To: Design team
Subject: Kick-off, interactive robot puppy toy

Our retail customers want a robot puppy on wheels for children of five and over: a pet that moves about, does tricks, answers the child and survives rough hands. We will build 100,000 a year on our own assembly line. The line makes sub-assemblies at separate stations, and each toy must be run and tested complete before it is closed up.

What it must do:
- Roll forwards and back at 0.15 m/s or more, and turn on the spot, on hard, dry indoor floors.
- Sit, bow, lie down and do push-ups. Going from standing to lying takes less than a second, and it gets up again by itself.
- Bark, talk and sing, light its eyes, and react to a clap, to a hand on its head and to our existing infrared remote.
- Stop its motors at the press of one button on the toy, even if the software hangs.

Limits:
- No more than 250 mm long, 160 mm wide and 210 mm high, standing.
- No more than 600 g.
- Half an hour of play from a 3.7 V rechargeable supply. It is charged outside the toy with our existing USB lead, which ends in a two-pole JST SM connector.
- Children will twist the legs. Each leg joint must take 0.6 N m from outside, and being forced further must do no damage.
- Nothing that a child can grip may come off at a pull of 90 N.
- EN 71-1 and EN 62115 apply. The battery cover must need a tool, and its fastener must not get lost when the cover is off.

Head, ears and tail need not move by themselves. Please come back with a layout and a check against every point above.

**Design reasoning**

**Two axes are enough for the tricks**

Sitting, bowing, lying and push-ups all lower one end of the body or both. Left and right legs can therefore always swing together, and the knees can be ornament. Each leg is one rigid link, 67 mm from swing axis to wheel axle in front and 68 mm behind.

The worst posture puts the whole toy on one pair with the legs level. At the 600 g limit that is 5.9 N × 0.068 m = 0.40 N m. The other load is the child: 30 N on a front paw makes 2 N m.

A motor at each leg would allow walking, which nobody asks for. Two gearboxes nested head to tail already take about 45 mm across the body, which is 59 mm wide inside. Four side by side would need about 90 mm. So each pair gets one gearbox and one steel cross shaft.

The motor is a 130 type: 13,000 rpm free, 3.7 mN m at stall. A crown stage and four spur stages give 3 × (33/9)³ × 28/9 = 460 to 1. With 65 % efficiency, the 1.6 mN m at the driver's current limit becomes 0.48 N m at the shaft, against the 0.40 needed. The running torque is 0.21 N m, so the hardest postures are short efforts. A worm would hold a pose without current, but at 35 % efficiency the same ratio gives 0.26 N m, too little for the worst posture. I accept that there is no brake.

**When a child forces a leg**

At 0.6 N m the last gear mesh carries 0.6 / 0.0112 = 54 N. Over 5.6 mm of face at module 0.8, with a form factor of 0.4, the tooth roots see 30 MPa. At 2 N m they would see 100 MPa, which is beyond acetal or nylon. The drive needs a clutch.

The output gear runs free on the sleeve of a clutch ring, and a spring holds it on eight teeth with 40-degree flanks. Under overload it moves 0.7 mm along its pinion and slips. With the spring at 66 N and friction of 0.12, the flanks alone give 66 × tan 47° × 6.75 mm = 0.48 N m. Friction in the mesh and on the sleeve brings my estimate to 0.6 N m. Run dry it may reach 0.9, or 45 MPa at the roots. With very slippery grease it may fall to 0.5, barely above what the motor can give. Two E-clips on the shaft contain the spring, so the plastic case never carries its force.

The shaft is 4 mm hexagon, weakest at the 3.2 mm clip grooves: 16 × 600 / (π × 3.2³) = 93 MPa, easy for steel in torsion. A nylon coupler on each end turns in a 20 mm bearing split between the torso halves, and its flange sits behind the wall. The wheel runs 18 mm outside this bearing, so 90 N across the shaft at the paw load it with 90 × 82 / 64 = 115 N, or 115 / (20 × 2.7) = 2.1 MPa. Such a pull also bends the shaft. At the clip groove nearer its end, 90 × 18 / 64 × 53 = 1340 N mm makes 32 × 1340 / (π × 3.2³) = 417 MPa, about the yield of this steel. A thicker shaft or a groove further in must be worked out, then tested. A hollow potentiometer sits on the shaft itself, beyond the clutch, so the controller still knows the leg angle after a slip.

**Driving from inside a paw**

The front wheels drive and steer by speed difference. A gear train from the hub would have to bridge 67 mm in a shin less than 20 mm wide inside, through a row of idlers, and the wheel would turn whenever the leg swings. A second 130 motor is 20.1 mm wide and does not fit. An N20 gear motor of 12 × 10 mm does, just above the paw.

Its 9-tooth pinion drives a 27-tooth crown that is also one flange of the tread. The inner half of each front ball is a fixed cap, notched for the motor's shaft, so the paw still shows a whole ball. The wheel turns at 115 rpm, and 33 mm × π × 115/60 is 0.20 m/s. Each motor gives its wheel 0.024 N m running, or 1.45 N at the tread. That is more than the tyre can grip, so grip is the limit.

That matters in a turn. With half of 5.1 N on each end, the front treads make 0.6 × 2.55 N × 50 mm = 77 N mm. Rubber rear wheels, dragged sideways 110 mm behind, would resist with 168. Hard acetal at a friction of 0.2 resists with 56. So the front has TPE treads and the back has acetal rings. Castors would turn more easily but would not look like paws.

All axles are held by bosses that reach about 5 mm into the poles of the balls. Each axle lies 7 mm deep in its boss, so a paw hood can be bent open by 6 mm and still hold the wheel.

**Face, voice and supply**

Each eye is 29 dots in a smoked polycarbonate visor, filled by the pins of an amber light guide with LEDs behind it. An LED for every dot could draw expressions, but 58 of them need room and current for something the brief doesn't ask. The infrared receiver looks through the same visor. A microphone sits under a slot in the crown, a copper foil inside the skull senses a hand, and a 28 mm speaker faces a grille in the chest.

One 14500 cell of 0.8 Ah lies in a belly bay with its JST SM connector. The drivers limit leg motors to 0.91 A and wheel motors to 0.36 A. With 0.35 A for the speaker, the peak is 2.9 A, only 3 % under the connector's 3 A, so the tolerance of the current limits has still to be worked out. The peak is also 3.6 times the cell's capacity per hour, so the cell is a type rated for 3 A.

The chest button clears a flip-flop on the main board, without help from the controller. Through a diode, the flip-flop holds the enable line of both motor drivers low, also after the button is let go. A button that pulled this line low by itself would stop the motors only while pressed, and a hung controller could restart them on release. Only a pulse from the controller's start-up code sets the flip-flop again, and after a reset by the watchdog that code first waits for a new press.

**Making and closing it**

At 100,000 a year every plastic piece that we make is injection moulded. Shells are ABS, mostly 2 to 2.4 mm thick, drafted and drawn in two directions. That decides where the seams run: through the leg bearings, the button's opening and the ear pegs, so that none of these needs a slide. Gears are acetal, except the nylon output gear. The cross shafts are cut from drawn hexagon bar and the axles are headed from wire. Motors, potentiometers, gear pins, connectors, cell and 54 thread-forming screws are bought.

Gearboxes, wheels, legs and head are separate stations. Legs press onto the cross shafts, a milled step allowing one angle only, and both sets drop into the lower torso. Wheel-motor leads pass through windows in the couplers, with a slack loop for the swing. The head's six wires run through the neck, with a loop in the skull that draws out. The head can thus be plugged in and the open toy tested before six screws close it. For charging, the door opens with one captive M2 screw in a brass insert, and a spare loop of lead lets the connector come out of the bay.

**Against the brief**

- Speed: met by calculation, 0.20 m/s. Turning on the spot depends on assumed friction and is to be tested.
- Postures: standing to lying is at most 71 degrees at 130 degrees/s, about 0.55 s, so met. Getting up has 0.48 N m against 0.40, but at an assumed efficiency, so it is to be tested. Switched off while sitting, the dog may sink slowly.
- Voice, eyes, clap, touch and remote: provided for, though the LEDs, infrared receiver and voice chip are not drawn; to be tested.
- Stop button: met by its circuit. One press stops the motors, and a hung controller sends no start-up pulse that could release them. The flip-flop is not drawn, like the controller; to be tested with a hung controller.
- Size: met, 225 × 140 × 188 mm.
- Mass: 520 g estimated, to be weighed.
- Play: met by calculation with a new cell, 0.8 Ah / 1.2 A = 0.67 h. One aged to 80 % gives 0.64 / 1.2 = 0.53 h, too close to half an hour on an estimated current, so that is not shown. A cell of 0.6 Ah would reach half an hour only when new. The mean current in play must be measured before the cell is settled, and aged cells tested.
- Charging lead: met in type, as the cell lifts out with a two-pole JST SM connector. Which half our USB lead ends in, and its polarity, must be confirmed before release.
- Twisted legs: the teeth bear 0.6 N m, and the clutch yields at about that load. Its slip torque is to be tested. Left and right legs twisted against each other bypass the clutch and load couplers and shaft directly. At the child's 2 N m the grooves would see 93 × 2 / 0.6 = 310 MPa, past the yield of free-cutting steel in torsion, so this is not met. Each coupler needs a slip clutch of its own, to be worked out and tested; a leg that slips must be turned back by hand.
- 90 N pull: the tail's stem sees about 2 MPa. Tail, ears, nose, head, legs, paw hoods and treads are all to be tested, the legs once the cross shafts are stronger.
- Battery cover: met. Its cross-recess screw needs a screwdriver, and a washer with a 1.6 mm bore on the screw's 1.5 mm waist keeps the 2 mm thread in the door.
- Standards: not met, and otherwise to be tested. Gaps are 0.3 to 0.5 mm at the hubs and up to 3 mm at the wheels. Beside the thighs they open past 5 mm, and front and rear legs can close on each other. At the current limit a pair presses with 0.48 / 0.067 = 7 N at the paws and harder nearer the hubs, which can hurt a trapped finger. The torso's flanks must be filled out to keep the thigh gaps under 5 mm, and stops must keep a finger's room between front and rear legs, perhaps for a shallower sit. No clutch relieves a leg forced against its stop, so each stop must bear the child's 2 N m, which is to be tested. The finger test must show that the rest is harmless.
- Line test before closing: met with the toy on a stand, because the leg bearings are still open on top.

The wheels have no encoders, so distances and turns are timed and will drift. Nothing is sealed, so this stays an indoor toy.

**Trapped fingers, twisted legs and bent shafts**

The model that follows has no filled flanks, leg stops, slip clutches in the couplers or stronger cross shafts yet. All four hold up its release.

design.py (build123d, millimetres) builds the pieces and their assembly, and ends with product, the parts list, where each made piece names the folder of its shop programs. Its other words: bodies: what moves as one, the first standing still; joins: how the copies of a body hold; joints: a tree, each at 0 in the pose drawn; stops: copies that meet at the end of a range; couples: gears, screws, belts and cables; followers: pushed along until they touch; rolls: how it runs on the floor; cables: drawn only; order: each copy with the way it comes from, and how far; show: about six seconds of the product at work; along: threaded on before the wire is fixed; yearly: how many are made in a year; spec: the ratings, loads, sizes and flows of such a product; drives: what moves each axis. Part 1 of 3:

FILE: design.py
"""Wheeled stunt robot puppy: two leg pairs on geared cross shafts, two driven front wheels, lit eyes, one lithium cell."""
import math
from bisect import bisect
from functools import cache
from itertools import accumulate

from build123d import *

# ---------------------------------------------------------------- skeleton: the dog looks toward -x
SHOULDER = (3, 0, 80)
SPINE, SPINE_TILT = 80, 3  # shoulder to hip; the hip stands higher
TRACK, WHEEL_R = 100, 16.5
SKULL_CENTRE, HEAD_TILT = (-25.5, 0, 144), 22  # the head's seam and the neck lean forward
COLLAR_FOOT, COLLAR_TILT = (-1, 0, -50), 5  # in the head's frame

TORSO = Pos(SHOULDER) * Rot(0, -SPINE_TILT, 0)
HEAD = Pos(SKULL_CENTRE) * Rot(0, -HEAD_TILT, 0)
COLLAR = HEAD * Pos(COLLAR_FOOT) * Rot(0, -COLLAR_TILT, 0)
HIP = tuple((TORSO * Pos(SPINE, 0, 0)).position)
SIDEWAYS = Plane(origin=(0, 0, 0), x_dir=(0, 0, -1), z_dir=(0, -1, 0)).location  # legs and ears: X down, Y back, Z out to the left

# ---------------------------------------------------------------- moulding and screws
WALL, HEAD_WALL, DRAFT = 2, 2.4, 0.7
LIP_H, LIP_PLAY = 1.5, 0.06  # tongue and rebate share the wall
PLAY = 0.15
SCREW_D, SHORT_SCREW, LONG_SCREW = 2.2, 6.5, 9.5  # thread-forming pan heads
PILOT_D, CLEAR_D, BOSS_D, WELL_D, WELL_TUBE_D, SEAT_T = 1.8, 2.4, 4.6, 4.8, 7.2, 1.6
WASHER_HEAD_D = 8
RELIEF = 0.5  # how far panels and ribs stand out of a shell

# ---------------------------------------------------------------- skins: x, y0, y1, z0, z1, fullness above and below, height of the widest line
FACE_ROWS = [(-60, 0, 0, -4, -4, 2, 2, -4), (-54, -12.5, 12.5, -23, 10.5, 2, 2.1, -5), (-47, -18.5, 18.5, -32.5, 14.5, 2, 2.2, -7),
             (-39, -24, 24, -37.5, 18.5, 2, 2.2, -7), (-33, -29, 29, -39.5, 27, 2.1, 2.2, -6), (-25, -34, 34, -41, 35.5, 2.2, 2.3, -3),
             (-13, -37.5, 37.5, -42.5, 41.5, 2.2, 2.3, -1), (0, -38.5, 38.5, -43, 43.5, 2.2, 2.3, 0)]
SKULL_ROWS = [FACE_ROWS[-1], (15, -36.5, 36.5, -40.5, 41, 2.2, 2.3, 0), (32, -26.5, 26.5, -28.5, 30, 2.1, 2.1, 0), (45, 0, 0, 0, 0, 2, 2, 0)]
NOSE_ROWS = [(-62.5, 0, 0, 4, 4, 2.2, 2, 4), (-61.3, -5, 5, -2, 7, 2.4, 1.7, 4), (-58.5, -7.4, 7.4, -4.6, 8.8, 2.5, 1.6, 4), (-53, -8.7, 8.7, -6.3, 10.2, 2.6, 1.6, 4)]
TORSO_ROWS = [(-35, 0, 0, 0, 0, 2.4, 2.3, 0), (-30, -18, 18, -17.5, 15, 2.7, 2.3, 0), (-18, -28, 28, -30.5, 25, 3.1, 2.5, 0),
              (0, -31.5, 31.5, -35.5, 30, 3.2, 2.6, 0), (20, -31.5, 31.5, -33, 29, 2.9, 2.6, 0), (42, -31, 31, -30.5, 26.5, 2.6, 2.6, 0),
              (62, -29.5, 29.5, -30.5, 27, 2.6, 2.6, 0), (80, -28, 28, -30, 26, 2.6, 2.6, 0), (96, -22, 22, -22, 19.5, 2.4, 2.4, 0),
              (106, 0, 0, 0, 0, 2.2, 2.2, 0)]
FRONT_ROWS = [(-17.5, 0, 0, 40, 40, 2.8, 2, 40), (-12, -12.7, 12.7, 24, 52.5, 2.8, 2, 40), (0, -17.5, 17.5, 19, 55, 2.7, 2, 40),
              (12, -13.5, 17, 26, 55.5, 2.8, 2.4, 41), (24, -9.5, 15, 34.5, 56, 2.9, 3, 44.5), (33, -13, 11.5, 36, 56.5, 2.8, 3.4, 47.5),
              (43, -20.5, 3, 36, 57.5, 2.8, 3.8, 50), (55, -28, -4.5, 37.5, 59, 2.8, 3.8, 50)]
REAR_ROWS = [(-18.5, 0, 0, 40, 40, 2.8, 2, 40), (-13, -13.2, 13.2, 24, 52, 2.8, 2, 40), (0, -18.5, 18.5, 19, 55, 2.7, 2, 40),
             (13, -15, 20.5, 26, 55.5, 2.8, 2.4, 41.5), (24, -8.5, 24, 35, 56, 2.8, 2.6, 44.5), (34, -0.5, 28.5, 37, 56.5, 2.6, 2.6, 47.5),
             (43, 6.5, 30.5, 39, 58, 2.6, 2.6, 50), (50, 6.5, 25, 40, 58, 2.5, 2.5, 50), (58, 3, 17, 42, 57, 2.4, 2.4, 50)]
EAR_ROWS = [(-25.5, 7.5, 7.5, 33.4, 33.4, 2.8, 2, 33.4), (-20.5, -2.5, 18, 35.4, 43.5, 2.8, 2, 35.4), (-11.5, -5, 22.5, 37.8, 47.5, 2.8, 2, 37.8),
            (1.5, -5.5, 25, 39, 49.5, 2.8, 2, 39), (14.5, -7, 24.5, 39, 49.5, 2.8, 2, 39), (24.5, -7, 18.5, 39, 47.5, 2.8, 2, 39),
            (31, 3, 3, 39, 39, 2.8, 2, 39)]

# ---------------------------------------------------------------- head (its frame: x back, z along the neck)
VISOR_SIDE = [(-28.5, 46), (-5, 19), (-14.5, 1.5), (-30, -9)]  # the window's top and rear edges, seen from the side
VISOR_CORNER_R, VISOR_ARCH_R, VISOR_ARCH_Z = 4.5, 43.5, -24.7  # its lower edge arches over the muzzle
VISOR_T, VISOR_LEDGE, LENS_GAP, LENS_T, LENS_MARGIN = 1.45, 1.4, 0.3, 1.2, 1.8
EYE_CENTRE, EYE_ROW_STEP, EYE_COLUMN_STEP = (20.4, 24.3), (2.35, -1.15), (-0.2, -2.15)  # y, z
EYE_PATTERN = [" ooooo ", "ooooooo", "ooooo o", "ooooo o", " ooooo "]
DOT_SIZE, DOT_TURN = (1.9, 1.3), -42  # round on the slanting visor
DOT_PLAY, LENS_GUIDE_PLAY = 0.2, 0.1  # a side: the visor's posts guide the lens closer than its pins need
NOSE_SEAT, NOSE_SCREW_Z = NOSE_ROWS[-1][0], 3
CREST_ANGLES, CREST_ENDS = (35, 26), (-6.5, 8, 35)  # a raised plate on the crown, wide in front and narrow behind
CROWN_RIB_ANGLES, CROWN_RIB_ENDS = (38, 42.5), (-3, 32)
SLOT_L, SLOT_W = 8.5, 1.3  # microphone slot in the crown
NECK_R, NECK_Z = 22.5, -44
NECK_KEY, NECK_FLANGE, NECK_SCREW_Y, NECK_GATE_Y = (14, 22), (22, 29), 7.5, 15.5
NECK_SLOT = (10.6, 6.4)  # passes the head's six-pole plug
HEAD_SCREWS, HEAD_SCREW_X = [(26, -3, 14), (20, -26, 17)], -17  # y, z, depth of the hole
EYE_BOARD_X, VISOR_POST, FACE_POST = -19, (7, 24), (20, 7)
EYE_BOARD_OUTLINE = [(23.5, 3.5), (23.5, 21), (19, 27.3)]  # one half
MIC_X, MIC_Z = -3.2, 37.2
EAR_BASE, EAR_BEND_R = 39, 62  # the ear hangs plumb and bends over the skull at its top
EAR_PEG, EAR_PEG_Z, EAR_PEG_END, EAR_PEG_FLOOR = (5, 12), -4, 30, 44.5  # a hollow peg
EAR_PIN_D, EAR_PIN_Y, EAR_PIN_PITCH, EAR_PIN_SEAT = 2.5, 33.2, 5.4, 3  # two cross pins of the face hold it, and end in sockets of the skull
EAR_PANEL = [(-21.5, 10), (-17.8, 3.6), (-7, 2.3), (5.5, 2.7), (16.7, 0.9), (22.5, -0.7), (25.6, 3), (23.8, 11), (18.7, 17.8), (4.3, 20.7), (-8.8, 18.7), (-18, 15.8)]
COLLAR_R, COLLAR_H, SPIGOT_R = 27.7, 11, 24

# ---------------------------------------------------------------- torso (its frame: the shoulder axis is y, the seam is z = 0)
SEAM = 0.3
HUBS = [(0, 17.3), (SPINE, 20.3)]  # x, radius
HUB_FACE, HUB_WALL, JOURNAL_D = 33.2, 2.7, 20
TORSO_SCREWS = [(-21, 22, 10), (38, 26.8, 13), (99.5, 8, 9.5)]  # x, y, depth of the hole
BACK_PANEL, BACK_PANEL_H = [(27.5, 13), (34, 21.5), (47.5, 22), (63, 7), (60, 2.5)], 0.9  # one half
CHEST_PLATE = [(-40, 19.7), (-28, 19.7), (-25, 18.5), (-19, 15.8), (1, 12)]  # one half
TAIL_X, MOUND_TOP, MOUND_SIZE, MOUND_SLOPE = 86, 29.5, (16, 15), 25
TAIL_PATH = [(86, 29.5), (91.5, 37.3), (101, 41), (117, 41), (138, 38)]  # x, z
TAIL_ROOT, TAIL_TIP = (10, 8), (7.5, 6)
TAIL_NECK, TAIL_FLANGE, TAIL_FLANGE_T = (8.5, 6.6), (13.4, 12.4), 3.5  # it is drawn through the rump from inside, up to its flange
BUTTON_SIZE, BUTTON_FACE, BUTTON_BACK = (18.5, 12), -38.5, -30.4
BEZEL_W, BEZEL_H = 1.9, 1.3  # a raised rim round the button
BUTTON_GAP, SWITCH_TRAVEL = 0.35, 0.25  # the gap keeps the stem from holding the switch down
BUTTON_PIN_D, BUTTON_PIN_Y = 2.1, 10.4  # two pins guide it in the switch board
SWITCH_BOARD_X, SWITCH_BOARD_SIZE, SWITCH_H = -23.5, (28, 17), 4.3
BAY_X, BAY_W, BAY_ROOF, DOOR_T, DOOR_SCREW_X, DOOR_SEAT = (13, 69), 24, -13.9, 1.7, 7.5, -30.5
DOOR_SCREW_D, DOOR_SCREW_L, INSERT_D, INSERT_L = 2, 6, 3, 4  # M2 in a brass insert: the door is opened for every charge
DOOR_WAIST_D, DOOR_WAIST_L, RETAINER_D, RETAINER_BORE, RETAINER_T = 1.5, 2.3, 4, 1.6, 0.5  # a washer on its waist keeps the screw in the door
LEAD_WINDOW, LEAD_CLAMP, LEAD_GAP = (8.2, 6.4), (62, 19.3, -15.5), 1.3  # the window passes the XH plug; a washer head clamps the cell's lead
CELL_D, CELL_L, CELL_AT = 14.3, 52.5, (13.2, -4.6, -21.2)  # 14500 cell in its sleeve
CELL_PLUG_SIZE, CELL_PLUG_AT = (22, 6.8, 7), (41, 8.2, -21.7)  # JST SM pair
SPEAKER_AT, SPEAKER_LIP, SPEAKER_SCREW_Y = (-9.5, 0, -21.5), 1.1, 16.6
BOARD_T, MAIN_BOARD_Z, MAIN_BOARD_SIZE = 1.2, 14.5, (50, 40)  # the sockets' 3.4 mm tails end 0.7 above the motor cradles

# ---------------------------------------------------------------- legs (their frame: X down from the hub axis, Y back, Z outward)
LEG_FACE, MID = 33.5, TRACK / 2  # the hub's inner face; the wheel's middle plane
LEG_SEAM = [(-40, 40), (8, 40), (42, MID), (110, MID)]  # X, Z
HOOD_R, HOOD_LIFT = 20, 1.5
HOOD_EDGE = [(-11, -25), (-10, -11), (-8.6, -6.7), (-5, -4.7), (0, -4.1), (3.5, -2.2), (4.1, 1.5), (2.5, 5.2), (-0.3, 11), (1, 25)]  # from the axle
ARC_CENTRE, ARC_RADII = (-3, 2.5), (8.5, 11.8)  # the raised band on the hood, from the axle
TOE, TOE_D, TOE_L, TOE_SEAT = (-15.9, -12), 6.2, 5.8, 2.1
TRIM_Z, NUT_D, NUT_HEX, BAR_W, KNEE_D, KNEE_Z = 56.8, 14.4, 8.6, 7.6, 14, 58.5  # the mock bolt, link and knee
LEGS = {"front": dict(rows=FRONT_ROWS, axle=(SHOULDER[2] - WHEEL_R, -21), nut=(-9.3, -0.8), bar_end=(14.5, 1.7), knee=(27.4, 0), screw=(18.5, 2.5),
                      rib=[(-2.2, -5.8), (1.1, -6), (7.7, -10), (16, -9.5), (17, -16)], rib_across=(0.7, 0.8), shin_pad=((36, -14), (44, -20))),
        "rear": dict(rows=REAR_ROWS, axle=(HIP[2] - WHEEL_R, 9.5), nut=(-5.8, -3.2), bar_end=(14.8, 9.6), knee=(25, 13.4), screw=(22, 6),
                     rib=[(-16.8, 1.2), (-14.8, 4.1), (-7.9, 7.5), (4.5, 13.3)], rib_across=(0.4, -0.7), shin_pad=None)}
BALL_R, BALL_POLE, BALL_WALL = 16.2, 15.7, 1.8
TREAD_W, TREAD_SEAT_R, TREAD_STEP_R, TREAD_FOOT_W, RIM_IN_R = 5, 13.3, 14.6, 3, 12.1
TREAD_KEYS, TREAD_KEY_W, TREAD_KEY_H, TREAD_STRETCH = 6, 2.4, 0.8, 0.15  # the crown gear drives the tread by keys
AXLE_D, AXLE_L, AXLE_CHAMFER, AXLE_BORE, AXLE_SEAT_D, WHEEL_HUB_D = 3, 36, 0.3, 3.15, 2.97, 6
KNURL_END, HUB_START, CAP_HUB_START, WHEEL_FLOAT = 8.5, 1.1, 9.5, 0.1  # from the tread's middle; the axle is smooth in the cap and the shells
POLE_FLOOR, POLE_PLAY, CAP_POLE_PLAY, POLE_CUP_D = 10.7, 0.3, 0.1, 9.4  # the hoods' bosses reach into a socket in each pole, so that a hood that is bent open keeps the axle
COUPLER_FLANGE_D, COUPLER_FLANGE_Z, COUPLER_HUB_Z, COUPLER_HOLE_R, COUPLER_FLOOR = 23, (28.6, 30.2), 25, 6.3, 31.7
COUPLER_KEY, KEY_OFFSET = 7.6, 0.6  # off centre, so that a leg fits one way only
PLUG_WINDOW_X, PLUG_WINDOW_W = (-8, -4.3), 5.2  # passes a wheel motor's ZH plug
N20_W, N20_H, N20_GEARS, N20_L, N20_SHAFT, N20_FLAT, N20_SHAFT_L = 12, 10, 9, 24, 3, 2.5, 10  # N20 gear motor
N20_LEAN, N20_OUT, N20_IN = 30, 17.4, 4.5  # from plumb; its front from the axle; inboard of the tread
CAP_PEG_R, CAP_PEG_D = 7.5, 2.6  # from the axle toward the motor

# ---------------------------------------------------------------- gears and gearbox (its frame: X from the cross shaft to the motor, Y up, Z across)
FINE, MEDIUM, COARSE, BACKLASH, SHIFT = 0.5, 0.7, 0.8, 0.2, 0.4  # modules; backlash and the pinions' profile shift in modules
MOTOR_TEETH, CROWN_TEETH, PINION_TEETH, WHEEL_TEETH, OUTPUT_TEETH, WHEEL_CROWN_TEETH = 10, 30, 9, 33, 28, 27
PIN_B = COARSE * ((PINION_TEETH + OUTPUT_TEETH) / 2 + SHIFT)
PIN_A = PIN_B + FINE * ((PINION_TEETH + WHEEL_TEETH) / 2 + SHIFT)
PIN_D, PIN_L, PIN_A_Z, PIN_B_Z, GEAR_BORE, GEAR_LEAD_IN = 2, 24, -20.9, -19.4, 2.1, 1
GEAR_W, FINAL_W, PINION_L, OUTPUT_W, WEB_RECESS = 2, 4, 5.4, 5.6, 0.7  # at the clutch's torque the roots of the last two wheels bear 29 MPa
CROWN_Z, SECOND_Z, THIRD_Z, FOURTH_Z = -18.5, -15.3, -10.1, -7.8  # the gears' undersides
MOTOR_D, MOTOR_FLATS, MOTOR_L, MOTOR_SHAFT_D, MOTOR_SHAFT_L, MOTOR_BOSS = 20.1, 15.1, 25, 2, 9, 6.1  # 130 motor
MOTOR_X, SPLIT_Z = 41, -13.6  # the motor's front; its axis lies in the seam of the case
CASE_WALL, CASE_FLOOR, CASE_CEILING, CASE_SEAT, CRADLE_WALL = 1.5, -18.6, 3.2, 2, 1.1
CASE_SCREWS = [(-11.2, 11.2), (-11.2, -11.2), (37, 8.5), (37, -8.5)]
CASE_EARS, CASE_EAR_Y = [(18, -23.5), (73, -18)], (-10, -8)  # X, Z of the screws that hold it down
BOARD_POST_X = 21
SHAFT_AF, SHAFT_L, SHAFT_END_D, SHAFT_GRIP = 4, 70, 3.4, 0.08  # drawn hexagon, h11; clutch ring and couplers are this much tighter
GROOVE_D, GROOVE_W, CLIP_T, GROOVES = 3.2, 0.7, 0.6, (-21.1, 4.8)  # DIN 6799 3.2; the grooves' lower flanks
STEP_L, STEP_DEPTH = 2, 1.2  # a step in each end stops the coupler and clocks it
SHAFT_JOURNAL_D, SHAFT_FLOAT = 8, 0.2
CLUTCH_TEETH, CLUTCH_H, CLUTCH_FLANK, CLUTCH_R, CLUTCH_FACE = 8, 0.7, 40, (5.7, 7.8), 0.4
CLUTCH_DISC_T, CLUTCH_SLEEVE_D, CLUTCH_SLEEVE_END = 2.2, 6.6, -5.5
SPRING_D, SPRING_WIRE, SPRING_COILS, SPRING_FREE, SPRING_FOOT = 9.6, 1.2, 5, 22.6, -16.9  # 61 N as fitted, 66 N with the teeth lifted
CLUTCH_TORQUE = 0.6  # N m, greased (friction 0.12); 0.5 at 0.08, and 0.9 run dry at 0.2, which the teeth still bear
POSE_BOARD_T, POSE_BOARD_EDGE = 1, [(-14.2, -14.2), (5, -14.2), (12.2, -8), (12.2, 19), (-14.2, 19)]
SENSOR_D, SENSOR_H, SENSOR_ROTOR_D, SENSOR_PITCH, SENSOR_PINS_Y = 14, 3, 7.5, 2.5, 9.5  # hollow-shaft potentiometer
SENSOR_TURN = -15  # on its board; with one flat of the hexagon more, the gap in its track lies where neither leg pair can be forced
POSTURE_RATIO = CROWN_TEETH / MOTOR_TEETH * (WHEEL_TEETH / PINION_TEETH) ** 3 * OUTPUT_TEETH / PINION_TEETH  # 460 to 1
WHEEL_RATIO = WHEEL_CROWN_TEETH / PINION_TEETH

# ---------------------------------------------------------------- loudspeaker and microphone
SPEAKER_D = 28  # outside diameter
SPEAKER_H = 5  # depth over all
SPEAKER_RIM = 2  # width of the gasket on the rim
SPEAKER_RIM_H = 0.6  # gasket thickness
SPEAKER_TRAY = 2.6  # basket depth, rim to floor
SPEAKER_FLOOR = 22  # diameter of the basket's floor
SPEAKER_CUP = 13.5  # magnet cup diameter
SPEAKER_VENT = 2.2  # vents in the floor
ELECTRET_MIC_D = 6  # diameter of the can
ELECTRET_MIC_H = 2.7  # height of the can, without terminals and cloth (0.2)
ELECTRET_MIC_FELT = 4.4  # diameter of the dust cloth
ELECTRET_MIC_PORT = 0.8  # sound hole under the cloth
ELECTRET_MIC_PITCH = 2.2  # between the terminals
ELECTRET_MIC_PAD = 1.3  # solder pad
ELECTRET_MIC_PAD_T = 0.2  # how far the solder stands out behind
ELECTRET_MIC_PIN_D = 0.4  # pin diameter (a capsule without pins: within the solder)
ELECTRET_MIC_PIN_L = 0.2  # how far the pins stand out behind (without pins: the solder's height)

UP, DOWN = (Align.CENTER, Align.CENTER, Align.MIN), (Align.CENTER, Align.CENTER, Align.MAX)
BOTH = (1, -1)


# ================================================================ sculpted bodies and moulded features
def section(row, side, count):
    """Evenly spaced points on a row's outline: all round, or the half on one side, which leans in from its widest line for draft."""
    x, y0, y1, z0, z1, above, below, mid = row
    fine = []
    for k in range(241):
        turn = math.pi * k / 240 * (side or -2)
        c, s = math.cos(turn), round(math.sin(turn), 9)
        power, high = (above, z1 - mid) if s > 0 else (below, z0 - mid)
        reach = (abs(c) ** power + abs(s) ** power) ** (-1 / power)
        lean = 1 - 0.03 * abs(side * s) * reach
        fine.append(Vector(x, (y0 + y1) / 2 + (y1 - y0) / 2 * c * reach * lean, mid + high * abs(s) * reach))
    run = [0, *accumulate((b - a).length for a, b in zip(fine, fine[1:]))]
    spots = [(min(bisect(run, s := run[-1] * k / count), 240), s) for k in range(count + abs(side))]
    return [fine[i - 1] + (fine[i] - fine[i - 1]) * ((s - run[i - 1]) / (run[i] - run[i - 1])) for i, s in spots]


def even(rows, count):
    """Rows at even steps on a cubic spline through the given ones. An end row without width closes the body round."""
    steps = [math.hypot(b[0] - a[0], math.dist(a[1:5], b[1:5]) / 2) for a, b in zip(rows, rows[1:])]
    rates = [[(v - u) / h for u, v in zip(a, b)] for a, b, h in zip(rows, rows[1:], steps)]
    slopes, tips = [*rates, rates[-1]], [row[1] == row[2] for row in (rows[0], rows[-1])]
    for _ in range(30):
        for k in range(1, len(steps)):
            g, h = steps[k - 1], steps[k]
            slopes[k] = [(3 * (h * p + g * q) - h * u - g * v) / (2 * (g + h)) for p, q, u, v in zip(rates[k - 1], rates[k], slopes[k - 1], slopes[k + 1])]
        for k, near, tip in zip((0, -1), (1, -2), tips):
            slopes[k] = [0 if tip and i in (0, 5, 6, 7) else (3 * p - u) / 2 for i, (p, u) in enumerate(zip(rates[k], slopes[near]))]
    run, out = [0, *accumulate(steps)], []
    first, last = 1.8 * tips[0], run[-1] - 1.8 * tips[1]
    for i in range(count):
        s = first + (last - first) * i / (count - 1)
        k = min(bisect(run, s), len(steps)) - 1
        t, h = (s - run[k]) / steps[k], steps[k]
        out.append([(1 + 2 * t) * (1 - t) ** 2 * a + t * (1 - t) ** 2 * h * p + t * t * (3 - 2 * t) * b + t * t * (t - 1) * h * q
                    for a, b, p, q in zip(rows[k], rows[k + 1], slopes[k], slopes[k + 1])])
    return out


@cache
def rings(rows, inset, side, skirt):
    """The sections of a body, moved inward by inset. A half, or the open end of a whole body, runs on past its rim by skirt."""
    count, stations = 14 if side else 24, min(3 * len(rows), 26)
    grid, out = [section(row, side, count) for row in even(rows, stations)], []
    for i, ring in enumerate(grid):
        points = []
        for j, p in enumerate(ring):
            along = grid[min(i + 1, stations - 1)][j] - grid[max(i - 1, 0)][j]
            across = Vector(0, 0, side * (-1 if j else 1)) if side and j in (0, count) else ring[(j + 1) % len(ring)] - ring[j - 1]
            outward = across.cross(along).normalized() * (side or -1)
            points.append(p - outward * inset - Vector(0, 0, side * skirt * (2 * j / count - 1) ** 6))
        if i in (0, stations - 1):
            row, way = (rows[-1], 1) if i else (rows[0], -1)
            x = sum(p.X for p in points) / len(points) if row[1] == row[2] or side else row[0] + way * skirt
            points = [Vector(x, p.Y, p.Z) for p in points]
        out.append(points)
    return out


def hull(rows, inset=0, side=0, skirt=0):
    """The smooth solid through rows, or its half above (side 1) or below (-1) the widest line."""
    wires = []
    for points in rings(tuple(rows), inset, side, skirt):
        curve = Edge.make_spline(points, periodic=not side, parameters=list(range(len(points) + (not side))))
        wires.append(Wire([curve, Edge.make_line(points[-1], points[0])] if side else [curve]))
    return Solid.make_loft(wires)


def post(at, way, length, d, taper=DRAFT):
    """A boss, pin or hole: d across at its start, widening by taper along way."""
    return Solid.make_cone(d / 2, d / 2 + length * math.tan(math.radians(taper)), length, Plane(at, z_dir=way))


def pilot(at, way, depth):
    """The cored hole for a thread-forming screw."""
    return post(Vector(at) - Vector(way) * 0.1, way, depth + 0.1, PILOT_D, -0.55)


def lead_in(at, way, d):
    """A chamfer of 0.3 at the mouth of a bore that runs along way."""
    return post(Vector(at) - Vector(way) * 0.1, way, 0.5, d + 0.8, -45)


def screw_well(seat, way, depth):
    """Room for a screw's head and its driver, from the seat outward along way, and the hole through the seat."""
    return [post(seat, way, depth, WELL_D, 0.55), post(Vector(seat) - Vector(way) * (SEAT_T + 0.1), way, SEAT_T + 0.2, CLEAR_D)]


def block(xs, ys, z0, z1, r=0, taper=DRAFT, on=Plane.XY):
    """A rib, pad or pocket: the rectangle xs by ys at z0, with corner radius r, widening by taper toward z1."""
    start, size = on.offset(z0), (abs(xs[1] - xs[0]), abs(ys[1] - ys[0]))
    with BuildPart() as pad:
        with BuildSketch(start), Locations((sum(xs) / 2, sum(ys) / 2)):
            RectangleRounded(*size, r) if r else Rectangle(*size)
        extrude(amount=z1 - z0)
        if taper:
            draft([f for f in pad.faces() if abs(f.normal_at().dot(on.z_dir)) < 0.5], Plane(start.origin, z_dir=on.z_dir * (z1 - z0)), -taper)
    return pad.part


def prism(points, z0, z1, on=Plane.XY, smooth=False):
    """A polygon, or a closed curve through the points, drawn from z0 to z1."""
    corners = [on.from_local_coords((u, v, z0)) for u, v in points]
    outline = Wire([Edge.make_spline(corners, periodic=True)]) if smooth else Wire.make_polygon(corners)
    return Solid.extrude(Face(outline), on.z_dir * (z1 - z0))


def about(size, centre=0):
    return centre - size / 2, centre + size / 2


def whole(half):
    """An outline that is symmetric in y, from its half."""
    return [*half, *((x, -y) for x, y in reversed(half))]


def polar(r, angle):
    return r * math.cos(math.radians(angle)), r * math.sin(math.radians(angle))


def turned(points, arc=None):
    """A solid of revolution about z from (radius, z) corners; arc bows the side from the first to the second through that point."""
    with BuildPart() as body:
        with BuildSketch(Plane.XZ):
            with BuildLine():
                ThreePointArc(points[0], arc, points[1]) if arc else Line(points[:2])
                Polyline(*points[1:], points[0])
            make_face()
        revolve(axis=Axis.Z)
    return body.part


def hexagon(across, z0, z1):
    return prism([polar(across / math.sqrt(3), 60 * k) for k in range(6)], z0, z1)


def mirrored(piece):
    with BuildPart() as other:
        add(mirror(piece, Plane.XY, mode=Mode.PRIVATE))
    return other.part


# ================================================================ head
def head_body(way, inset, skirt=0):
    """The face (way -1) or the skull (1) with its half of the neck, solid."""
    floor, rise = NECK_Z + inset, 30 * math.tan(math.radians(DRAFT))
    with BuildPart() as body:
        with Locations((0, 0, floor - 1)):
            Cylinder(NECK_R - inset, 20, align=UP, rotation=(0, 0, 90 + 90 * way))
        add(prism([(-way * skirt, floor - rise * skirt / 30), (way * 30, floor + rise), (way * 30, -20), (-way * skirt, -20)], -30, 30, Plane.XZ), mode=Mode.INTERSECT)
        add(hull(FACE_ROWS if way < 0 else SKULL_ROWS, inset, skirt=skirt))
    return body.part


def head_rim(inset, x0, x1):
    """The outline of the head's seam, moved inward, for tongue and rebate."""
    return prism([(p.Y, p.Z) for p in rings(tuple(SKULL_ROWS), inset, 0, 0)[0]], x0, x1, Plane.YZ, smooth=True)


def seam_notches(way):
    """Openings that both head shells share: for the neck sleeve and the pegs of the ears."""
    return [block(about(NECK_KEY[1] + 2 * PLAY), (NECK_Z - 1, NECK_Z + HEAD_WALL + 1), way * (NECK_KEY[0] / 2 + PLAY), -2 * way, on=Plane.YZ),
            *(block((s * 35, s * 41), about(EAR_PEG[1] + PLAY, EAR_PEG_Z), way * (EAR_PEG[0] + PLAY) / 2, -2 * way, on=Plane.YZ) for s in BOTH)]


def crown_relief(way):
    """The raised plate and the two ribs on the crown, on the face or the skull."""
    def fan(a, b, x0, x1):
        return prism([polar(12, 90 - a), polar(60, 90 - a), polar(60, 90 - b), polar(12, 90 - b)], x0, x1, Plane.YZ)
    wide, narrow = CREST_ANGLES
    with BuildPart() as stencil:
        add(fan(-wide, wide, 0, CREST_ENDS[way > 0]))
        add([fan(s * CROWN_RIB_ANGLES[0], s * CROWN_RIB_ANGLES[1], 0, CROWN_RIB_ENDS[way > 0]) for s in BOTH])
        if way > 0:
            add(fan(-narrow, narrow, 1, CREST_ENDS[2]))
    with BuildPart() as relief:
        add(hull(FACE_ROWS if way < 0 else SKULL_ROWS, -RELIEF, skirt=1))
        add(stencil.part, mode=Mode.INTERSECT)
    return relief.part


def visor_window(margin=0):
    """All that lies in front of the visor's edges."""
    with BuildPart() as window:
        with BuildSketch(Plane.XZ) as side:
            Polygon((-70, VISOR_SIDE[0][1]), (-70, VISOR_SIDE[-1][1]), *VISOR_SIDE[::-1], align=None)
            fillet(side.vertices().sort_by(Axis.X)[-2:], VISOR_CORNER_R)
            if margin:
                offset(amount=-margin)
        extrude(amount=45, both=True)
        add(post((-75, 0, VISOR_ARCH_Z), (1, 0, 0), 75, 2 * (VISOR_ARCH_R + margin) - 1.5, 1), mode=Mode.SUBTRACT)
    return window.part


def nose_socket(more, floor):
    rim = rings(tuple(NOSE_ROWS), -more, 0, 0)[-1]
    wires = [Wire([Edge.make_spline([(x, p.Y * wider, NOSE_SCREW_Z + (p.Z - NOSE_SCREW_Z) * wider) for p in rim], periodic=True)]) for x, wider in ((floor, 1), (floor - 14, 1.02))]
    return Solid.make_loft(wires, ruled=True)


EAR_PINS = [(s, z) for s in BOTH for z in about(EAR_PIN_PITCH, EAR_PEG_Z)]
EAR_GAP = EAR_PEG[0] / 2 + PLAY  # from the seam to the pins' ribs and sockets


def crown_slot():
    return block(about(SLOT_W), (MIC_Z - 3, 46), -SLOT_L, 1, on=Plane.YZ)


def make_face_shell():
    forward = (-1, 0, 0)
    with BuildPart() as mic_channel:  # under the slot in the crown
        add(block(about(ELECTRET_MIC_D + 2.6), (MIC_Z - 1.3, 46), 0, -30, on=Plane.YZ))
        add(block(about(ELECTRET_MIC_D + 0.2), (MIC_Z - 0.09, 48), 0.1, -31, taper=-DRAFT, on=Plane.YZ), mode=Mode.SUBTRACT)
    with BuildPart() as room:
        add(head_body(-1, HEAD_WALL, 1))
        add(nose_socket(WALL, NOSE_SEAT + SEAT_T), mode=Mode.SUBTRACT)
        add([post((HEAD_SCREW_X, s * y, z), forward, 30, BOSS_D) for y, z, _ in HEAD_SCREWS for s in BOTH], mode=Mode.SUBTRACT)
        add([post((EYE_BOARD_X, s * FACE_POST[0], FACE_POST[1]), forward, 30, BOSS_D) for s in BOTH], mode=Mode.SUBTRACT)
        for s, z in EAR_PINS:  # the ribs that carry them
            add(block((s * (EAR_PIN_Y - 1.7), s * 42), about(EAR_PIN_D + 0.4, z), -EAR_GAP, -30, on=Plane.YZ), mode=Mode.SUBTRACT)
        add(mic_channel.part, mode=Mode.SUBTRACT)
    with BuildPart() as visor_seat:  # leaves a ledge behind the visor's edge
        add(visor_window())
        add(hull(FACE_ROWS, VISOR_T + 0.05, skirt=1), mode=Mode.SUBTRACT)
    with BuildPart() as face:
        add(head_body(-1, 0))
        add(crown_relief(-1))
        add(room.part, mode=Mode.SUBTRACT)
        add(head_rim(HEAD_WALL / 2 - LIP_PLAY, -LIP_H - 0.1, 1), mode=Mode.SUBTRACT)
        add(visor_seat.part, mode=Mode.SUBTRACT)
        add(visor_window(VISOR_LEDGE), mode=Mode.SUBTRACT)
        add(nose_socket(0.1, NOSE_SEAT), mode=Mode.SUBTRACT)
        add([*seam_notches(-1), crown_slot()], mode=Mode.SUBTRACT)
        tips = [((EAR_GAP + EAR_PIN_SEAT, s * EAR_PIN_Y, z), EAR_PIN_D - 0.1) for s, z in EAR_PINS]
        add([post(at, forward, 2 * EAR_GAP + EAR_PIN_SEAT + 1, d, 0.55) for at, d in tips])
        add([post(at, (1, 0, 0), 0.4, d, -45) for at, d in tips])  # lead-ins
        holes = [pilot((HEAD_SCREW_X, s * y, z), forward, depth) for y, z, depth in HEAD_SCREWS for s in BOTH]
        holes += [pilot((EYE_BOARD_X, s * FACE_POST[0], FACE_POST[1]), forward, 15.5) for s in BOTH]
        add([*holes, post((NOSE_SEAT - 1, 0, NOSE_SCREW_Z), (1, 0, 0), 4, CLEAR_D)], mode=Mode.SUBTRACT)
    return face.part


def make_skull_shell():
    back, wells = (1, 0, 0), [(HEAD_SCREW_X, s * y, z) for y, z, _ in HEAD_SCREWS for s in BOTH]
    with BuildPart() as room:
        add(head_body(1, HEAD_WALL, LIP_H + 1))
        add([post(at, back, 65, WELL_TUBE_D, 0.55) for at in wells], mode=Mode.SUBTRACT)
        add(block(about(1.6), (MIC_Z + 0.5, 46), 0, 25, on=Plane.YZ), mode=Mode.SUBTRACT)  # rib that shuts the microphone's pocket
        for s, z in EAR_PINS:  # sockets for the far ends of the ear pins
            add(block((s * (EAR_PIN_Y - 2.2), s * 42), about(EAR_PIN_D + 1.9, z), EAR_GAP, 30, r=1.9, on=Plane.YZ), mode=Mode.SUBTRACT)
    with BuildPart() as skull:
        add(head_body(1, 0))
        add(crown_relief(1))
        add(head_rim(HEAD_WALL / 2 + LIP_PLAY, -LIP_H, 0.5))
        add(room.part, mode=Mode.SUBTRACT)
        add([post(at, back, 2 - HEAD_SCREW_X, WELL_TUBE_D, 0.55) for at in wells])
        add([hole for x, y, z in wells for hole in screw_well((x + SEAT_T, y, z), back, 65)], mode=Mode.SUBTRACT)
        add(seam_notches(1), mode=Mode.SUBTRACT)
        mouths = [(EAR_GAP, s * EAR_PIN_Y, z) for s, z in EAR_PINS]
        add([post(Vector(at) - Vector(0.1, 0, 0), back, EAR_PIN_SEAT + 4, EAR_PIN_D + 0.15, -0.55) for at in mouths], mode=Mode.SUBTRACT)
    return skull.part


def eye_dots(less=0):
    """A tapered rod along x for each dot of both eyes."""
    with BuildPart() as dot:
        for x, more in ((-36, -0.1), (-12, 0.2)):
            with BuildSketch(Plane.YZ.offset(x)):
                Ellipse(DOT_SIZE[0] / 2 + more - less, DOT_SIZE[1] / 2 + more - less)
        loft(ruled=True)
    centres = [[c + (j - 3) * a + (i - 2) * b for c, a, b in zip(EYE_CENTRE, EYE_ROW_STEP, EYE_COLUMN_STEP)]
               for i, line in enumerate(EYE_PATTERN) for j, mark in enumerate(line) if mark == "o"]
    return Compound([Pos(0, s * y, z) * Rot(s * DOT_TURN, 0, 0) * dot.part.solid() for y, z in centres for s in BOTH])


def visor_posts(d):
    return [post((EYE_BOARD_X, s * VISOR_POST[0], VISOR_POST[1]), (-1, 0, 0), 25, d, 1) for s in BOTH]


def make_visor():
    with BuildPart() as room:
        add(hull(FACE_ROWS, VISOR_T, skirt=1))
        add(visor_posts(BOSS_D), mode=Mode.SUBTRACT)
    with BuildPart() as visor:
        add(hull(FACE_ROWS))
        add(visor_window(PLAY), mode=Mode.INTERSECT)
        add(room.part, mode=Mode.SUBTRACT)
        add([pilot((EYE_BOARD_X, s * VISOR_POST[0], VISOR_POST[1]), (-1, 0, 0), 11.5) for s in BOTH], mode=Mode.SUBTRACT)
        add(eye_dots(), mode=Mode.SUBTRACT)
    return visor.part


def make_eye_lens():
    """A light guide behind the visor; its pins fill the dots of the eyes."""
    with BuildPart() as room:
        add(hull(FACE_ROWS, VISOR_T + LENS_GAP + LENS_T, skirt=1))
        add(visor_posts(WELL_TUBE_D), mode=Mode.SUBTRACT)
    with BuildPart() as pins:
        add(hull(FACE_ROWS, 0.05, skirt=1))
        add(eye_dots(DOT_PLAY), mode=Mode.INTERSECT)
    with BuildPart() as lens:
        add(hull(FACE_ROWS, VISOR_T + LENS_GAP, skirt=1))
        add(pins.part)
        add(visor_window(LENS_MARGIN), mode=Mode.INTERSECT)
        add(room.part, mode=Mode.SUBTRACT)
        add([post((EYE_BOARD_X + 1, s * VISOR_POST[0], VISOR_POST[1]), (-1, 0, 0), 25, BOSS_D + 2 * LENS_GUIDE_PLAY, 1) for s in BOTH], mode=Mode.SUBTRACT)
    return lens.part


def make_nose():
    with BuildPart() as room:
        add(hull(NOSE_ROWS, 1.5, skirt=1))
        add(post((NOSE_SEAT, 0, NOSE_SCREW_Z), (-1, 0, 0), 12, BOSS_D), mode=Mode.SUBTRACT)
    with BuildPart() as nose:
        add(hull(NOSE_ROWS))
        add(room.part, mode=Mode.SUBTRACT)
        add(pilot((NOSE_SEAT, 0, NOSE_SCREW_Z), (-1, 0, 0), 8), mode=Mode.SUBTRACT)
    return nose.part


def under_ear(lift=0):
    """All that lies inboard of the ear's rim."""
    base, (run, rise) = EAR_BASE + lift, polar(EAR_BEND_R, 40)
    with BuildPart() as under:
        with BuildSketch(Plane.XZ):
            with BuildLine():
                RadiusArc((-rise, base - EAR_BEND_R + run), (0, base), EAR_BEND_R)
                Polyline((0, base), (80, base), (80, 0), (-80, 0), (-80, base - EAR_BEND_R + run), (-rise, base - EAR_BEND_R + run))
            make_face()
        extrude(amount=80, both=True)
    return under.part


EAR_PEG_PLANE = Plane(SIDEWAYS.inverse() * Rot(0, -HEAD_TILT, 0) * Pos(0, 0, EAR_PEG_Z) * Rot(90, 0, 0))  # square to the head's seam


def ear_pin_holes():
    starts = [EAR_PEG_PLANE.from_local_coords((-EAR_PEG[0] / 2 - 0.3, v, EAR_PIN_Y)) for v in about(EAR_PIN_PITCH)]
    return [Solid.make_cylinder(EAR_PIN_D / 2 + PLAY, EAR_PEG[0] + 1.5, Plane(at, z_dir=EAR_PEG_PLANE.x_dir)) for at in starts]


@cache
def make_left_ear():
    def peg(end):
        return block(*(about(size - 0.2) for size in EAR_PEG), EAR_PEG_END, end, on=EAR_PEG_PLANE)
    with BuildPart() as panel:
        add(hull(EAR_ROWS, -RELIEF, 1, 1.5))
        add(prism(EAR_PANEL, 30, 60, smooth=True), mode=Mode.INTERSECT)
    with BuildPart() as room:
        add(hull(EAR_ROWS, WALL, 1, 2))
        add(peg(55), mode=Mode.SUBTRACT)
    with BuildPart() as ear:
        add(hull(EAR_ROWS, 0, 1, 1))
        add(panel.part)
        add(under_ear(), mode=Mode.SUBTRACT)
        add(room.part, mode=Mode.SUBTRACT)
        add(peg(EAR_BASE + 2))
        add(block(*(about(size - 3) for size in EAR_PEG), EAR_PEG_FLOOR, EAR_PEG_END - 1, on=EAR_PEG_PLANE), mode=Mode.SUBTRACT)
        add(ear_pin_holes(), mode=Mode.SUBTRACT)
    return ear.part


def make_right_ear():
    return mirrored(make_left_ear())


def make_neck_sleeve():
    """Its flange draws the floor of the head onto the torso; the head's wires pass through it."""
    under = NECK_Z + HEAD_WALL + PLAY
    with BuildPart() as sleeve:
        add(block(about(NECK_KEY[0]), about(NECK_KEY[1]), under, NECK_Z + 0.1, r=1, taper=-DRAFT))
        add(block(about(NECK_FLANGE[0]), about(NECK_FLANGE[1]), under, under + SEAT_T, r=5, taper=-DRAFT))
        add([post((0, s * NECK_SCREW_Y, under + 6), (0, 0, -1), 5, BOSS_D) for s in BOTH])
        add([pilot((0, s * NECK_SCREW_Y, NECK_Z + 0.1), (0, 0, 1), 9) for s in BOTH], mode=Mode.SUBTRACT)
        add(block(*map(about, NECK_SLOT), NECK_Z, NECK_Z + 6, r=1.5), mode=Mode.SUBTRACT)
    return sleeve.part


def collar_notch():
    """The collar's lower edge arches over the rim of the button."""
    return COLLAR.inverse() * TORSO * button_oval(BEZEL_W + PLAY, BUTTON_FACE - 2, BUTTON_BACK - 2.2)


def make_collar():
    top = COLLAR_R - 0.8
    with BuildPart() as collar:
        add(turned([(COLLAR_R, 0), (top, COLLAR_H), (top - 1.6, COLLAR_H), (top - 1.75, 1.5), (SPIGOT_R + 0.1, 1.5), (SPIGOT_R + 0.1, 0)], arc=(COLLAR_R - 0.25, COLLAR_H / 2)))
        fillet(collar.edges().filter_by(GeomType.CIRCLE).group_by(Axis.Z)[-1].sort_by(SortBy.LENGTH)[-1], 0.8)
        add(collar_notch(), mode=Mode.SUBTRACT)
    return collar.part


# ================================================================ torso
NECK_SEAT, NECK_AXIS = TORSO.inverse() * COLLAR, TORSO.inverse() * HEAD
GEARBOXES = [Rot(90, 0, 0), Pos(SPINE, 0, 0) * Rot(0, 0, 180) * Rot(90, 0, 0)]  # alike, and nested head to tail
GEARBOX_FEET = [(box * Pos(x, CASE_EAR_Y[0], z)).position for box in GEARBOXES for x, z in CASE_EARS]


def hub_drums(inset):
    face, lean = HUB_FACE - inset * HUB_WALL / WALL, 25 * math.tan(math.radians(DRAFT))
    with BuildPart() as drums:
        for x, r in HUBS:
            with Locations((x, 0, 0)):
                Cylinder(r - inset, 80, rotation=(90, 0, 0))
        add(prism([(face, 0), (face - lean, 25), (lean - face, 25), (-face, 0), (lean - face, -25), (face - lean, -25)], -30, 120, Plane.YZ), mode=Mode.INTERSECT)
    return drums.part


def torso_body(side, inset, skirt=1):
    """The upper (side 1) or lower (-1) torso, solid."""
    with BuildPart() as body:
        add(hull(TORSO_ROWS, inset, side, skirt))
        add(hub_drums(inset))
        if side > 0:
            add(block(about(MOUND_SIZE[0] - inset, TAIL_X - 1), about(MOUND_SIZE[1] - inset), MOUND_TOP - inset, 12, r=4, taper=MOUND_SLOPE))
            add(block((-45, 45), (-45, 45), -inset, 30, taper=0, on=Plane(NECK_SEAT)), mode=Mode.SUBTRACT)
            with BuildPart(mode=Mode.PRIVATE) as spigot:  # centres the collar and carries the head
                add(NECK_SEAT * post((0, 0, -3), (0, 0, 1), 14, 2 * (SPIGOT_R + 1.4 - 1.1 * inset), -26))
                add(block((-45, 45), (-45, 45), NECK_Z - inset, 0, taper=0, on=Plane(NECK_AXIS)), mode=Mode.SUBTRACT)
            add(spigot.part)
    return body.part


def torso_rim(inset, z0, z1):
    """The outline of the torso's seam, moved inward, for tongue and rebate."""
    return prism(whole([(ring[0].X, ring[0].Y) for ring in rings(tuple(TORSO_ROWS), inset, 1, 0)]), z0, z1, smooth=True)


def button_oval(more, x0, x1):
    with BuildPart() as oval:
        with BuildSketch(Plane.YZ.offset(x0)):
            Ellipse(BUTTON_SIZE[0] / 2 + more, BUTTON_SIZE[1] / 2 + more)
        extrude(amount=x1 - x0)
    return oval.part


def seam_bores():
    """Openings that both torso shells share: the bearings of the four couplers, and the guide of the button."""
    bores = [Solid.make_cylinder(JOURNAL_D / 2 + 0.12, 6, Plane((x, s * (HUB_FACE - 4), 0), z_dir=(0, s, 0))) for x, _ in HUBS for s in BOTH]
    return [*bores, button_oval(PLAY, -37, BUTTON_BACK + 0.5)]


def torso_relief(side, outline, height):
    with BuildPart() as relief:
        add(hull(TORSO_ROWS, -height, side, 1.5))
        wires = [Wire.make_polygon([(x, y * wider, side * z) for x, y in whole(outline)]) for z, wider in ((-0.5, 1.02), (40, 0.98))]
        add(Solid.make_loft(wires, ruled=True), mode=Mode.INTERSECT)
    return relief.part


def bezel(side):
    with BuildPart() as rim:
        add(hull(TORSO_ROWS, -BEZEL_H, side, 1.5))
        add(button_oval(BEZEL_W, BUTTON_FACE, BUTTON_BACK - 2.4), mode=Mode.INTERSECT)
    return rim.part


def tail_hole():
    return block(about(TAIL_NECK[0], TAIL_X), about(TAIL_NECK[1]), MOUND_TOP - WALL - 1, MOUND_TOP + 1, r=3)


def neck_holes():
    """For the head's wires and the two screws of the neck sleeve, cored along the torso's draw."""
    x, _, z = (NECK_AXIS * Pos(0, 0, NECK_Z - WALL / 2)).position
    return [block(about(NECK_SLOT[0] + 0.6, x), about(NECK_SLOT[1]), z - 4, z + 4, r=1.5), *(post((x, s * NECK_SCREW_Y, z - 4), (0, 0, 1), 8, CLEAR_D + 0.7) for s in BOTH)]


def make_upper_torso():
    up, bosses = (0, 0, 1), [((x, s * y, SEAM), depth) for x, y, depth in TORSO_SCREWS for s in BOTH]
    with BuildPart() as room:
        add(torso_body(1, WALL, 1.5))
        add([post(at, up, 30, BOSS_D) for at, _ in bosses], mode=Mode.SUBTRACT)
        add([block(about(1.2, x), (s * y, s * 35), LIP_H + 0.5, 30) for x, y, _ in TORSO_SCREWS[:2] for s in BOTH], mode=Mode.SUBTRACT)  # ties to the wall
        add([block(about(3.6, SWITCH_BOARD_X + BOARD_T / 2), about(1.2, s * (SWITCH_BOARD_SIZE[0] / 2 - 2)), SWITCH_BOARD_SIZE[1] / 2 + 0.1, 30) for s in BOTH],
            mode=Mode.SUBTRACT)  # keep the switch board down
    with BuildPart() as shell:
        add(torso_body(1, 0))
        add([torso_relief(1, BACK_PANEL, BACK_PANEL_H), bezel(1)])
        split(bisect_by=Plane.XY.offset(SEAM))
        add(room.part, mode=Mode.SUBTRACT)
        with BuildPart(mode=Mode.PRIVATE) as rebate:
            add(torso_rim(WALL / 2 - LIP_PLAY, -1, LIP_H + 0.1))
            add([post(at, up, 5, BOSS_D) for at, _ in bosses], mode=Mode.SUBTRACT)
        add(rebate.part, mode=Mode.SUBTRACT)
        add([*seam_bores(), tail_hole(), *neck_holes(), *(pilot(at, up, depth) for at, depth in bosses)], mode=Mode.SUBTRACT)
        add(NECK_AXIS * post((0, NECK_GATE_Y, NECK_Z - 0.25), up, 0.4, 5.6, 45), mode=Mode.SUBTRACT)  # room for the gate marks of the head shells
    return shell.part


def bay(more=0):
    """The cell's bay in the belly."""
    return block((BAY_X[0] - more, BAY_X[1] + more), about(BAY_W + 2 * more), BAY_ROOF + 0.8 * more, -40, r=1.5 + more)


def door_outline(more=0):
    with BuildPart() as outline:
        add(block((BAY_X[0] - 1.1 - more, BAY_X[1] + 1.1 + more), about(BAY_W + 2.2 + 2 * more), -24, -40, r=2.5))
        add(block((DOOR_SCREW_X - 3.7 - more, BAY_X[0] + 4), about(7.4 + 2 * more), -24, -40, r=3.5))
    return outline.part


def door_boss(more=0):
    return post((DOOR_SCREW_X, 0, DOOR_SEAT), (0, 0, -1), 10, WELL_TUBE_D - 0.3 + 2 * more)


DOOR_TONGUE = dict(xs=(BAY_X[1] - 1.7, BAY_X[1] + 4), ys=(-3.5, 3.5), z0=-26.7, z1=-28.1)  # hooks over the belly's wall from inside


def bay_windows():
    """One for the door's tongue, and one in the side that passes the cell's lead with its plug."""
    return [block((BAY_X[1] - 0.8, BAY_X[1] + 5), (-4, 4), DOOR_TONGUE["z1"] - 0.1, BAY_ROOF + 3),
            block((BAY_X[1] - 0.8, BAY_X[1] + 1.35), (-4, 4), -29.5, DOOR_TONGUE["z1"], taper=0),
            block(about(LEAD_WINDOW[0], LEAD_CLAMP[0]), about(LEAD_WINDOW[1], BAY_W / 2 - 0.6), BAY_ROOF - 6, BAY_ROOF + 3)]

def make_lower_torso():
    up, down, wells = (0, 0, 1), (0, 0, -1), [(x, s * y, SEAM) for x, y, _ in TORSO_SCREWS for s in BOTH]
    speaker = Vector(SPEAKER_AT)
    clamps = [speaker + Vector(0, s * SPEAKER_SCREW_Y, SPEAKER_LIP) for s in BOTH]
    lead_screw = Vector(LEAD_CLAMP) + Vector(0, 0, LEAD_GAP)
    board = SWITCH_BOARD_X - 0.1, SWITCH_BOARD_X + BOARD_T + 0.1
    half, low = SWITCH_BOARD_SIZE[0] / 2, -SWITCH_BOARD_SIZE[1] / 2
    with BuildPart() as speaker_seat:
        add(post(speaker + Vector(0, 0, SPEAKER_LIP), down, 20, SPEAKER_D + 2.6))
        add([post(speaker, up, 2, SPEAKER_D + 0.2), post(speaker + Vector(0, 0, -21), up, 22, SPEAKER_D - 2.4)], mode=Mode.SUBTRACT)
    with BuildPart() as room:
        add(torso_body(-1, WALL, LIP_H + 1))
        add(bay(WALL), mode=Mode.SUBTRACT)
        add([post(at, down, 40, WELL_TUBE_D) for at in wells] + [post(at, down, 25, BOSS_D) for at in GEARBOX_FEET], mode=Mode.SUBTRACT)
        add(speaker_seat.part, mode=Mode.SUBTRACT)
        add([post(at, down, 20, BOSS_D) for at in clamps], mode=Mode.SUBTRACT)
        add([block(about(WASHER_HEAD_D, LEAD_CLAMP[0]), about(1.4, LEAD_CLAMP[1]), LEAD_CLAMP[2], -30), post(lead_screw, down, 20, BOSS_D)], mode=Mode.SUBTRACT)  # saddle of the cell's lead
        add(block((DOOR_SCREW_X - 5.4, BAY_X[0]), about(10.8), DOOR_SEAT + 1.6, -40, r=4), mode=Mode.SUBTRACT)
        add(block((DOOR_SCREW_X - INSERT_D, BAY_X[0] + 1), about(2 * INSERT_D), DOOR_SEAT + 7, DOOR_SEAT, r=2.9), mode=Mode.SUBTRACT)  # boss of the insert
        add([block((board[0] - 1.2, board[1] + 1.2), (s * (half - 1.3), s * (half + 1.3)), -0.5, -30) for s in BOTH], mode=Mode.SUBTRACT)  # guides of the switch board
        add([block((BUTTON_FACE, board[0] - 1), about(1.3, s * (half + 0.6)), -0.6, -30) for s in BOTH], mode=Mode.SUBTRACT)  # their ties to the chest take the thumb's push
    with BuildPart() as door_recess:
        add(door_outline(PLAY))
        add(hull(TORSO_ROWS, DOOR_T + 0.05, -1, 1), mode=Mode.SUBTRACT)
    with BuildPart() as bay_room:
        add(bay())
        add(block((BAY_X[0] + 10, BAY_X[1] - 10), about(1.2, CELL_AT[1] + CELL_D / 2 + 0.8), CELL_AT[2] - 1, BAY_ROOF + 1), mode=Mode.SUBTRACT)  # rib beside the cell
        x, y, z = CELL_PLUG_AT
        add(block(about(CELL_PLUG_SIZE[0] - 4, x), about(1.2, y), z + CELL_PLUG_SIZE[2] / 2 + 0.1, BAY_ROOF + 1), mode=Mode.SUBTRACT)  # holds the plug on the door
        add([block(about(1.2, x + s * (CELL_PLUG_SIZE[0] / 2 + 0.9)), (y + 2.2, BAY_W), z - 2, BAY_ROOF + 1) for s in BOTH], mode=Mode.SUBTRACT)
    with BuildPart() as tongue:  # stops short of the bearings
        add(torso_rim(WALL / 2 + LIP_PLAY, -0.5, LIP_H))
        add([block(about(2 * (r - WALL + 0.3), x), (s * 21, s * 40), -1, 3, taper=0) for x, r in HUBS for s in BOTH], mode=Mode.SUBTRACT)
    with BuildPart() as shell:
        add(torso_body(-1, 0))
        add(torso_relief(-1, CHEST_PLATE, RELIEF))
        add(bezel(-1))
        split(bisect_by=Plane.XY, keep=Keep.BOTTOM)
        add(tongue.part)
        add(room.part, mode=Mode.SUBTRACT)
        add([post((x, y, SEAM), up, 3, WELL_TUBE_D + 0.4) for x, y, _ in wells], mode=Mode.SUBTRACT)
        add(door_recess.part, mode=Mode.SUBTRACT)
        add([bay_room.part, door_boss(PLAY), *bay_windows()], mode=Mode.SUBTRACT)
        add([hole for x, y, z in wells for hole in screw_well((x, y, z - SEAT_T), down, 40)], mode=Mode.SUBTRACT)
        holes = [pilot(at, down, depth) for at, depth in zip(GEARBOX_FEET, (10, 13, 8, 16))] + [pilot(at, down, 7.5) for at in (*clamps, lead_screw)]
        add([*holes, Solid.make_cylinder(INSERT_D / 2, INSERT_L + 1.6, Plane((DOOR_SCREW_X, 0, DOOR_SEAT - 0.1))), *seam_bores(), block(board, about(2 * half + 0.2), low, 1)], mode=Mode.SUBTRACT)
        add([block((speaker.X - 6, speaker.X + 6), about(1.5, 3.5 * k), -26, -40, r=0.7) for k in range(-2, 3)], mode=Mode.SUBTRACT)  # sound slots
    return shell.part


def make_battery_door():
    with BuildPart() as room:
        add(hull(TORSO_ROWS, DOOR_T, -1, 1))
        add([door_boss(), block((DOOR_TONGUE["xs"][0], BAY_X[1] + 2), DOOR_TONGUE["ys"], DOOR_TONGUE["z0"] - 0.5, -35, taper=0)], mode=Mode.SUBTRACT)
    with BuildPart() as door:
        add(hull(TORSO_ROWS, 0, -1, 1))
        add(door_outline(), mode=Mode.INTERSECT)
        add(room.part, mode=Mode.SUBTRACT)
        add(block(**DOOR_TONGUE, taper=0))
        add(screw_well((DOOR_SCREW_X, 0, DOOR_SEAT - RETAINER_T - SEAT_T), (0, 0, -1), 10), mode=Mode.SUBTRACT)
        add(post((DOOR_SCREW_X, 0, DOOR_SEAT - RETAINER_T), (0, 0, 1), 1, RETAINER_D + 0.2), mode=Mode.SUBTRACT)
    return door.part


BUTTON_ROWS = [(BUTTON_FACE, 0, 0, 0, 0, 2, 2, 0), (BUTTON_FACE + 1.2, -6, 6, -3.9, 3.9, 2, 2, 0), (BUTTON_FACE + 3.2, -8.7, 8.7, -5.6, 5.6, 2, 2, 0),
               (BUTTON_FACE + 5.5, -9.2, 9.2, -5.9, 5.9, 2, 2, 0), (BUTTON_BACK + 1.2, *about(BUTTON_SIZE[0]), *about(BUTTON_SIZE[1]), 2, 2, 0)]


def make_power_button():
    with BuildPart() as button:
        add(hull(BUTTON_ROWS))
        add(block(about(BUTTON_SIZE[0] + 5), about(5), BUTTON_BACK, BUTTON_BACK + 1.1, r=1, on=Plane.YZ))  # wings behind the chest
        add(hull(BUTTON_ROWS, 1.3, skirt=1), mode=Mode.SUBTRACT)
        add(post((SWITCH_BOARD_X - SWITCH_H - BUTTON_GAP, 0, 0), (-1, 0, 0), SWITCH_BOARD_X - SWITCH_H - BUTTON_GAP - BUTTON_FACE - 0.8, 2.8))  # stem
        add([post((SWITCH_BOARD_X + BOARD_T + 0.3, s * BUTTON_PIN_Y, 0), (-1, 0, 0), SWITCH_BOARD_X + BOARD_T - BUTTON_BACK, BUTTON_PIN_D, 0.55) for s in BOTH])
    return button.part


def make_tail():
    path = Edge.make_spline([(x, 0, z) for x, z in TAIL_PATH], tangents=[(0, 0, 1), (1, 0, -0.15)])
    stations = [(k / 12 * 0.95, 1) for k in range(13)] + [(0.975, 0.85), (0.992, 0.55), (1, 0.2)]
    wires = []
    for t, size in stations:
        high, wide = ((a + (b - a) * t) * size / 2 for a, b in zip(TAIL_ROOT, TAIL_TIP))
        plane = Plane(path @ t, x_dir=(0, 1, 0), z_dir=path % t)
        outline = [(wide * c * (0.86 if abs(s) < 0.1 else 1.04), high * s) for c, s in (polar(1, 22.5 * k) for k in range(16))]  # a groove along each side
        wires.append(Wire([Edge.make_spline([plane.from_local_coords(p) for p in outline], periodic=True, parameters=list(range(17)))]))
    under = MOUND_TOP - WALL - 0.05
    with BuildPart() as tail:
        add(Solid.make_loft(wires))
        add(block(about(TAIL_NECK[0] - 0.1, TAIL_X), about(TAIL_NECK[1] - 0.1), under, MOUND_TOP + 0.2, r=3, taper=0))
        add(block(about(TAIL_FLANGE[0], TAIL_X - 1), about(TAIL_FLANGE[1]), under, under - TAIL_FLANGE_T, r=4, taper=0))
    return tail.part


# ================================================================ legs and wheels
N20_PLACE = Pos(*LEGS["front"]["axle"], MID - N20_IN) * Rot(0, 0, 180 - N20_LEAN)  # X runs from the axle up the shin
HUB_SCREWS = [(0, s * COUPLER_HOLE_R) for s in BOTH]


def seam_z(x):
    (x0, z0), (x1, z1) = LEG_SEAM[1:3]
    return z0 + (z1 - z0) * min(max((x - x0) / (x1 - x0), 0), 1)


def past_seam(side, lift=0):
    """All that lies on the other shell's side of a leg's seam."""
    line = [(x, z + side * lift) for x, z in LEG_SEAM]
    return prism([*line, (line[-1][0], MID - side * 60), (line[0][0], MID - side * 60)], -80, 80, Plane.XZ)


def from_axle(leg, point):
    return LEGS[leg]["axle"][0] + point[0], LEGS[leg]["axle"][1] + point[1]
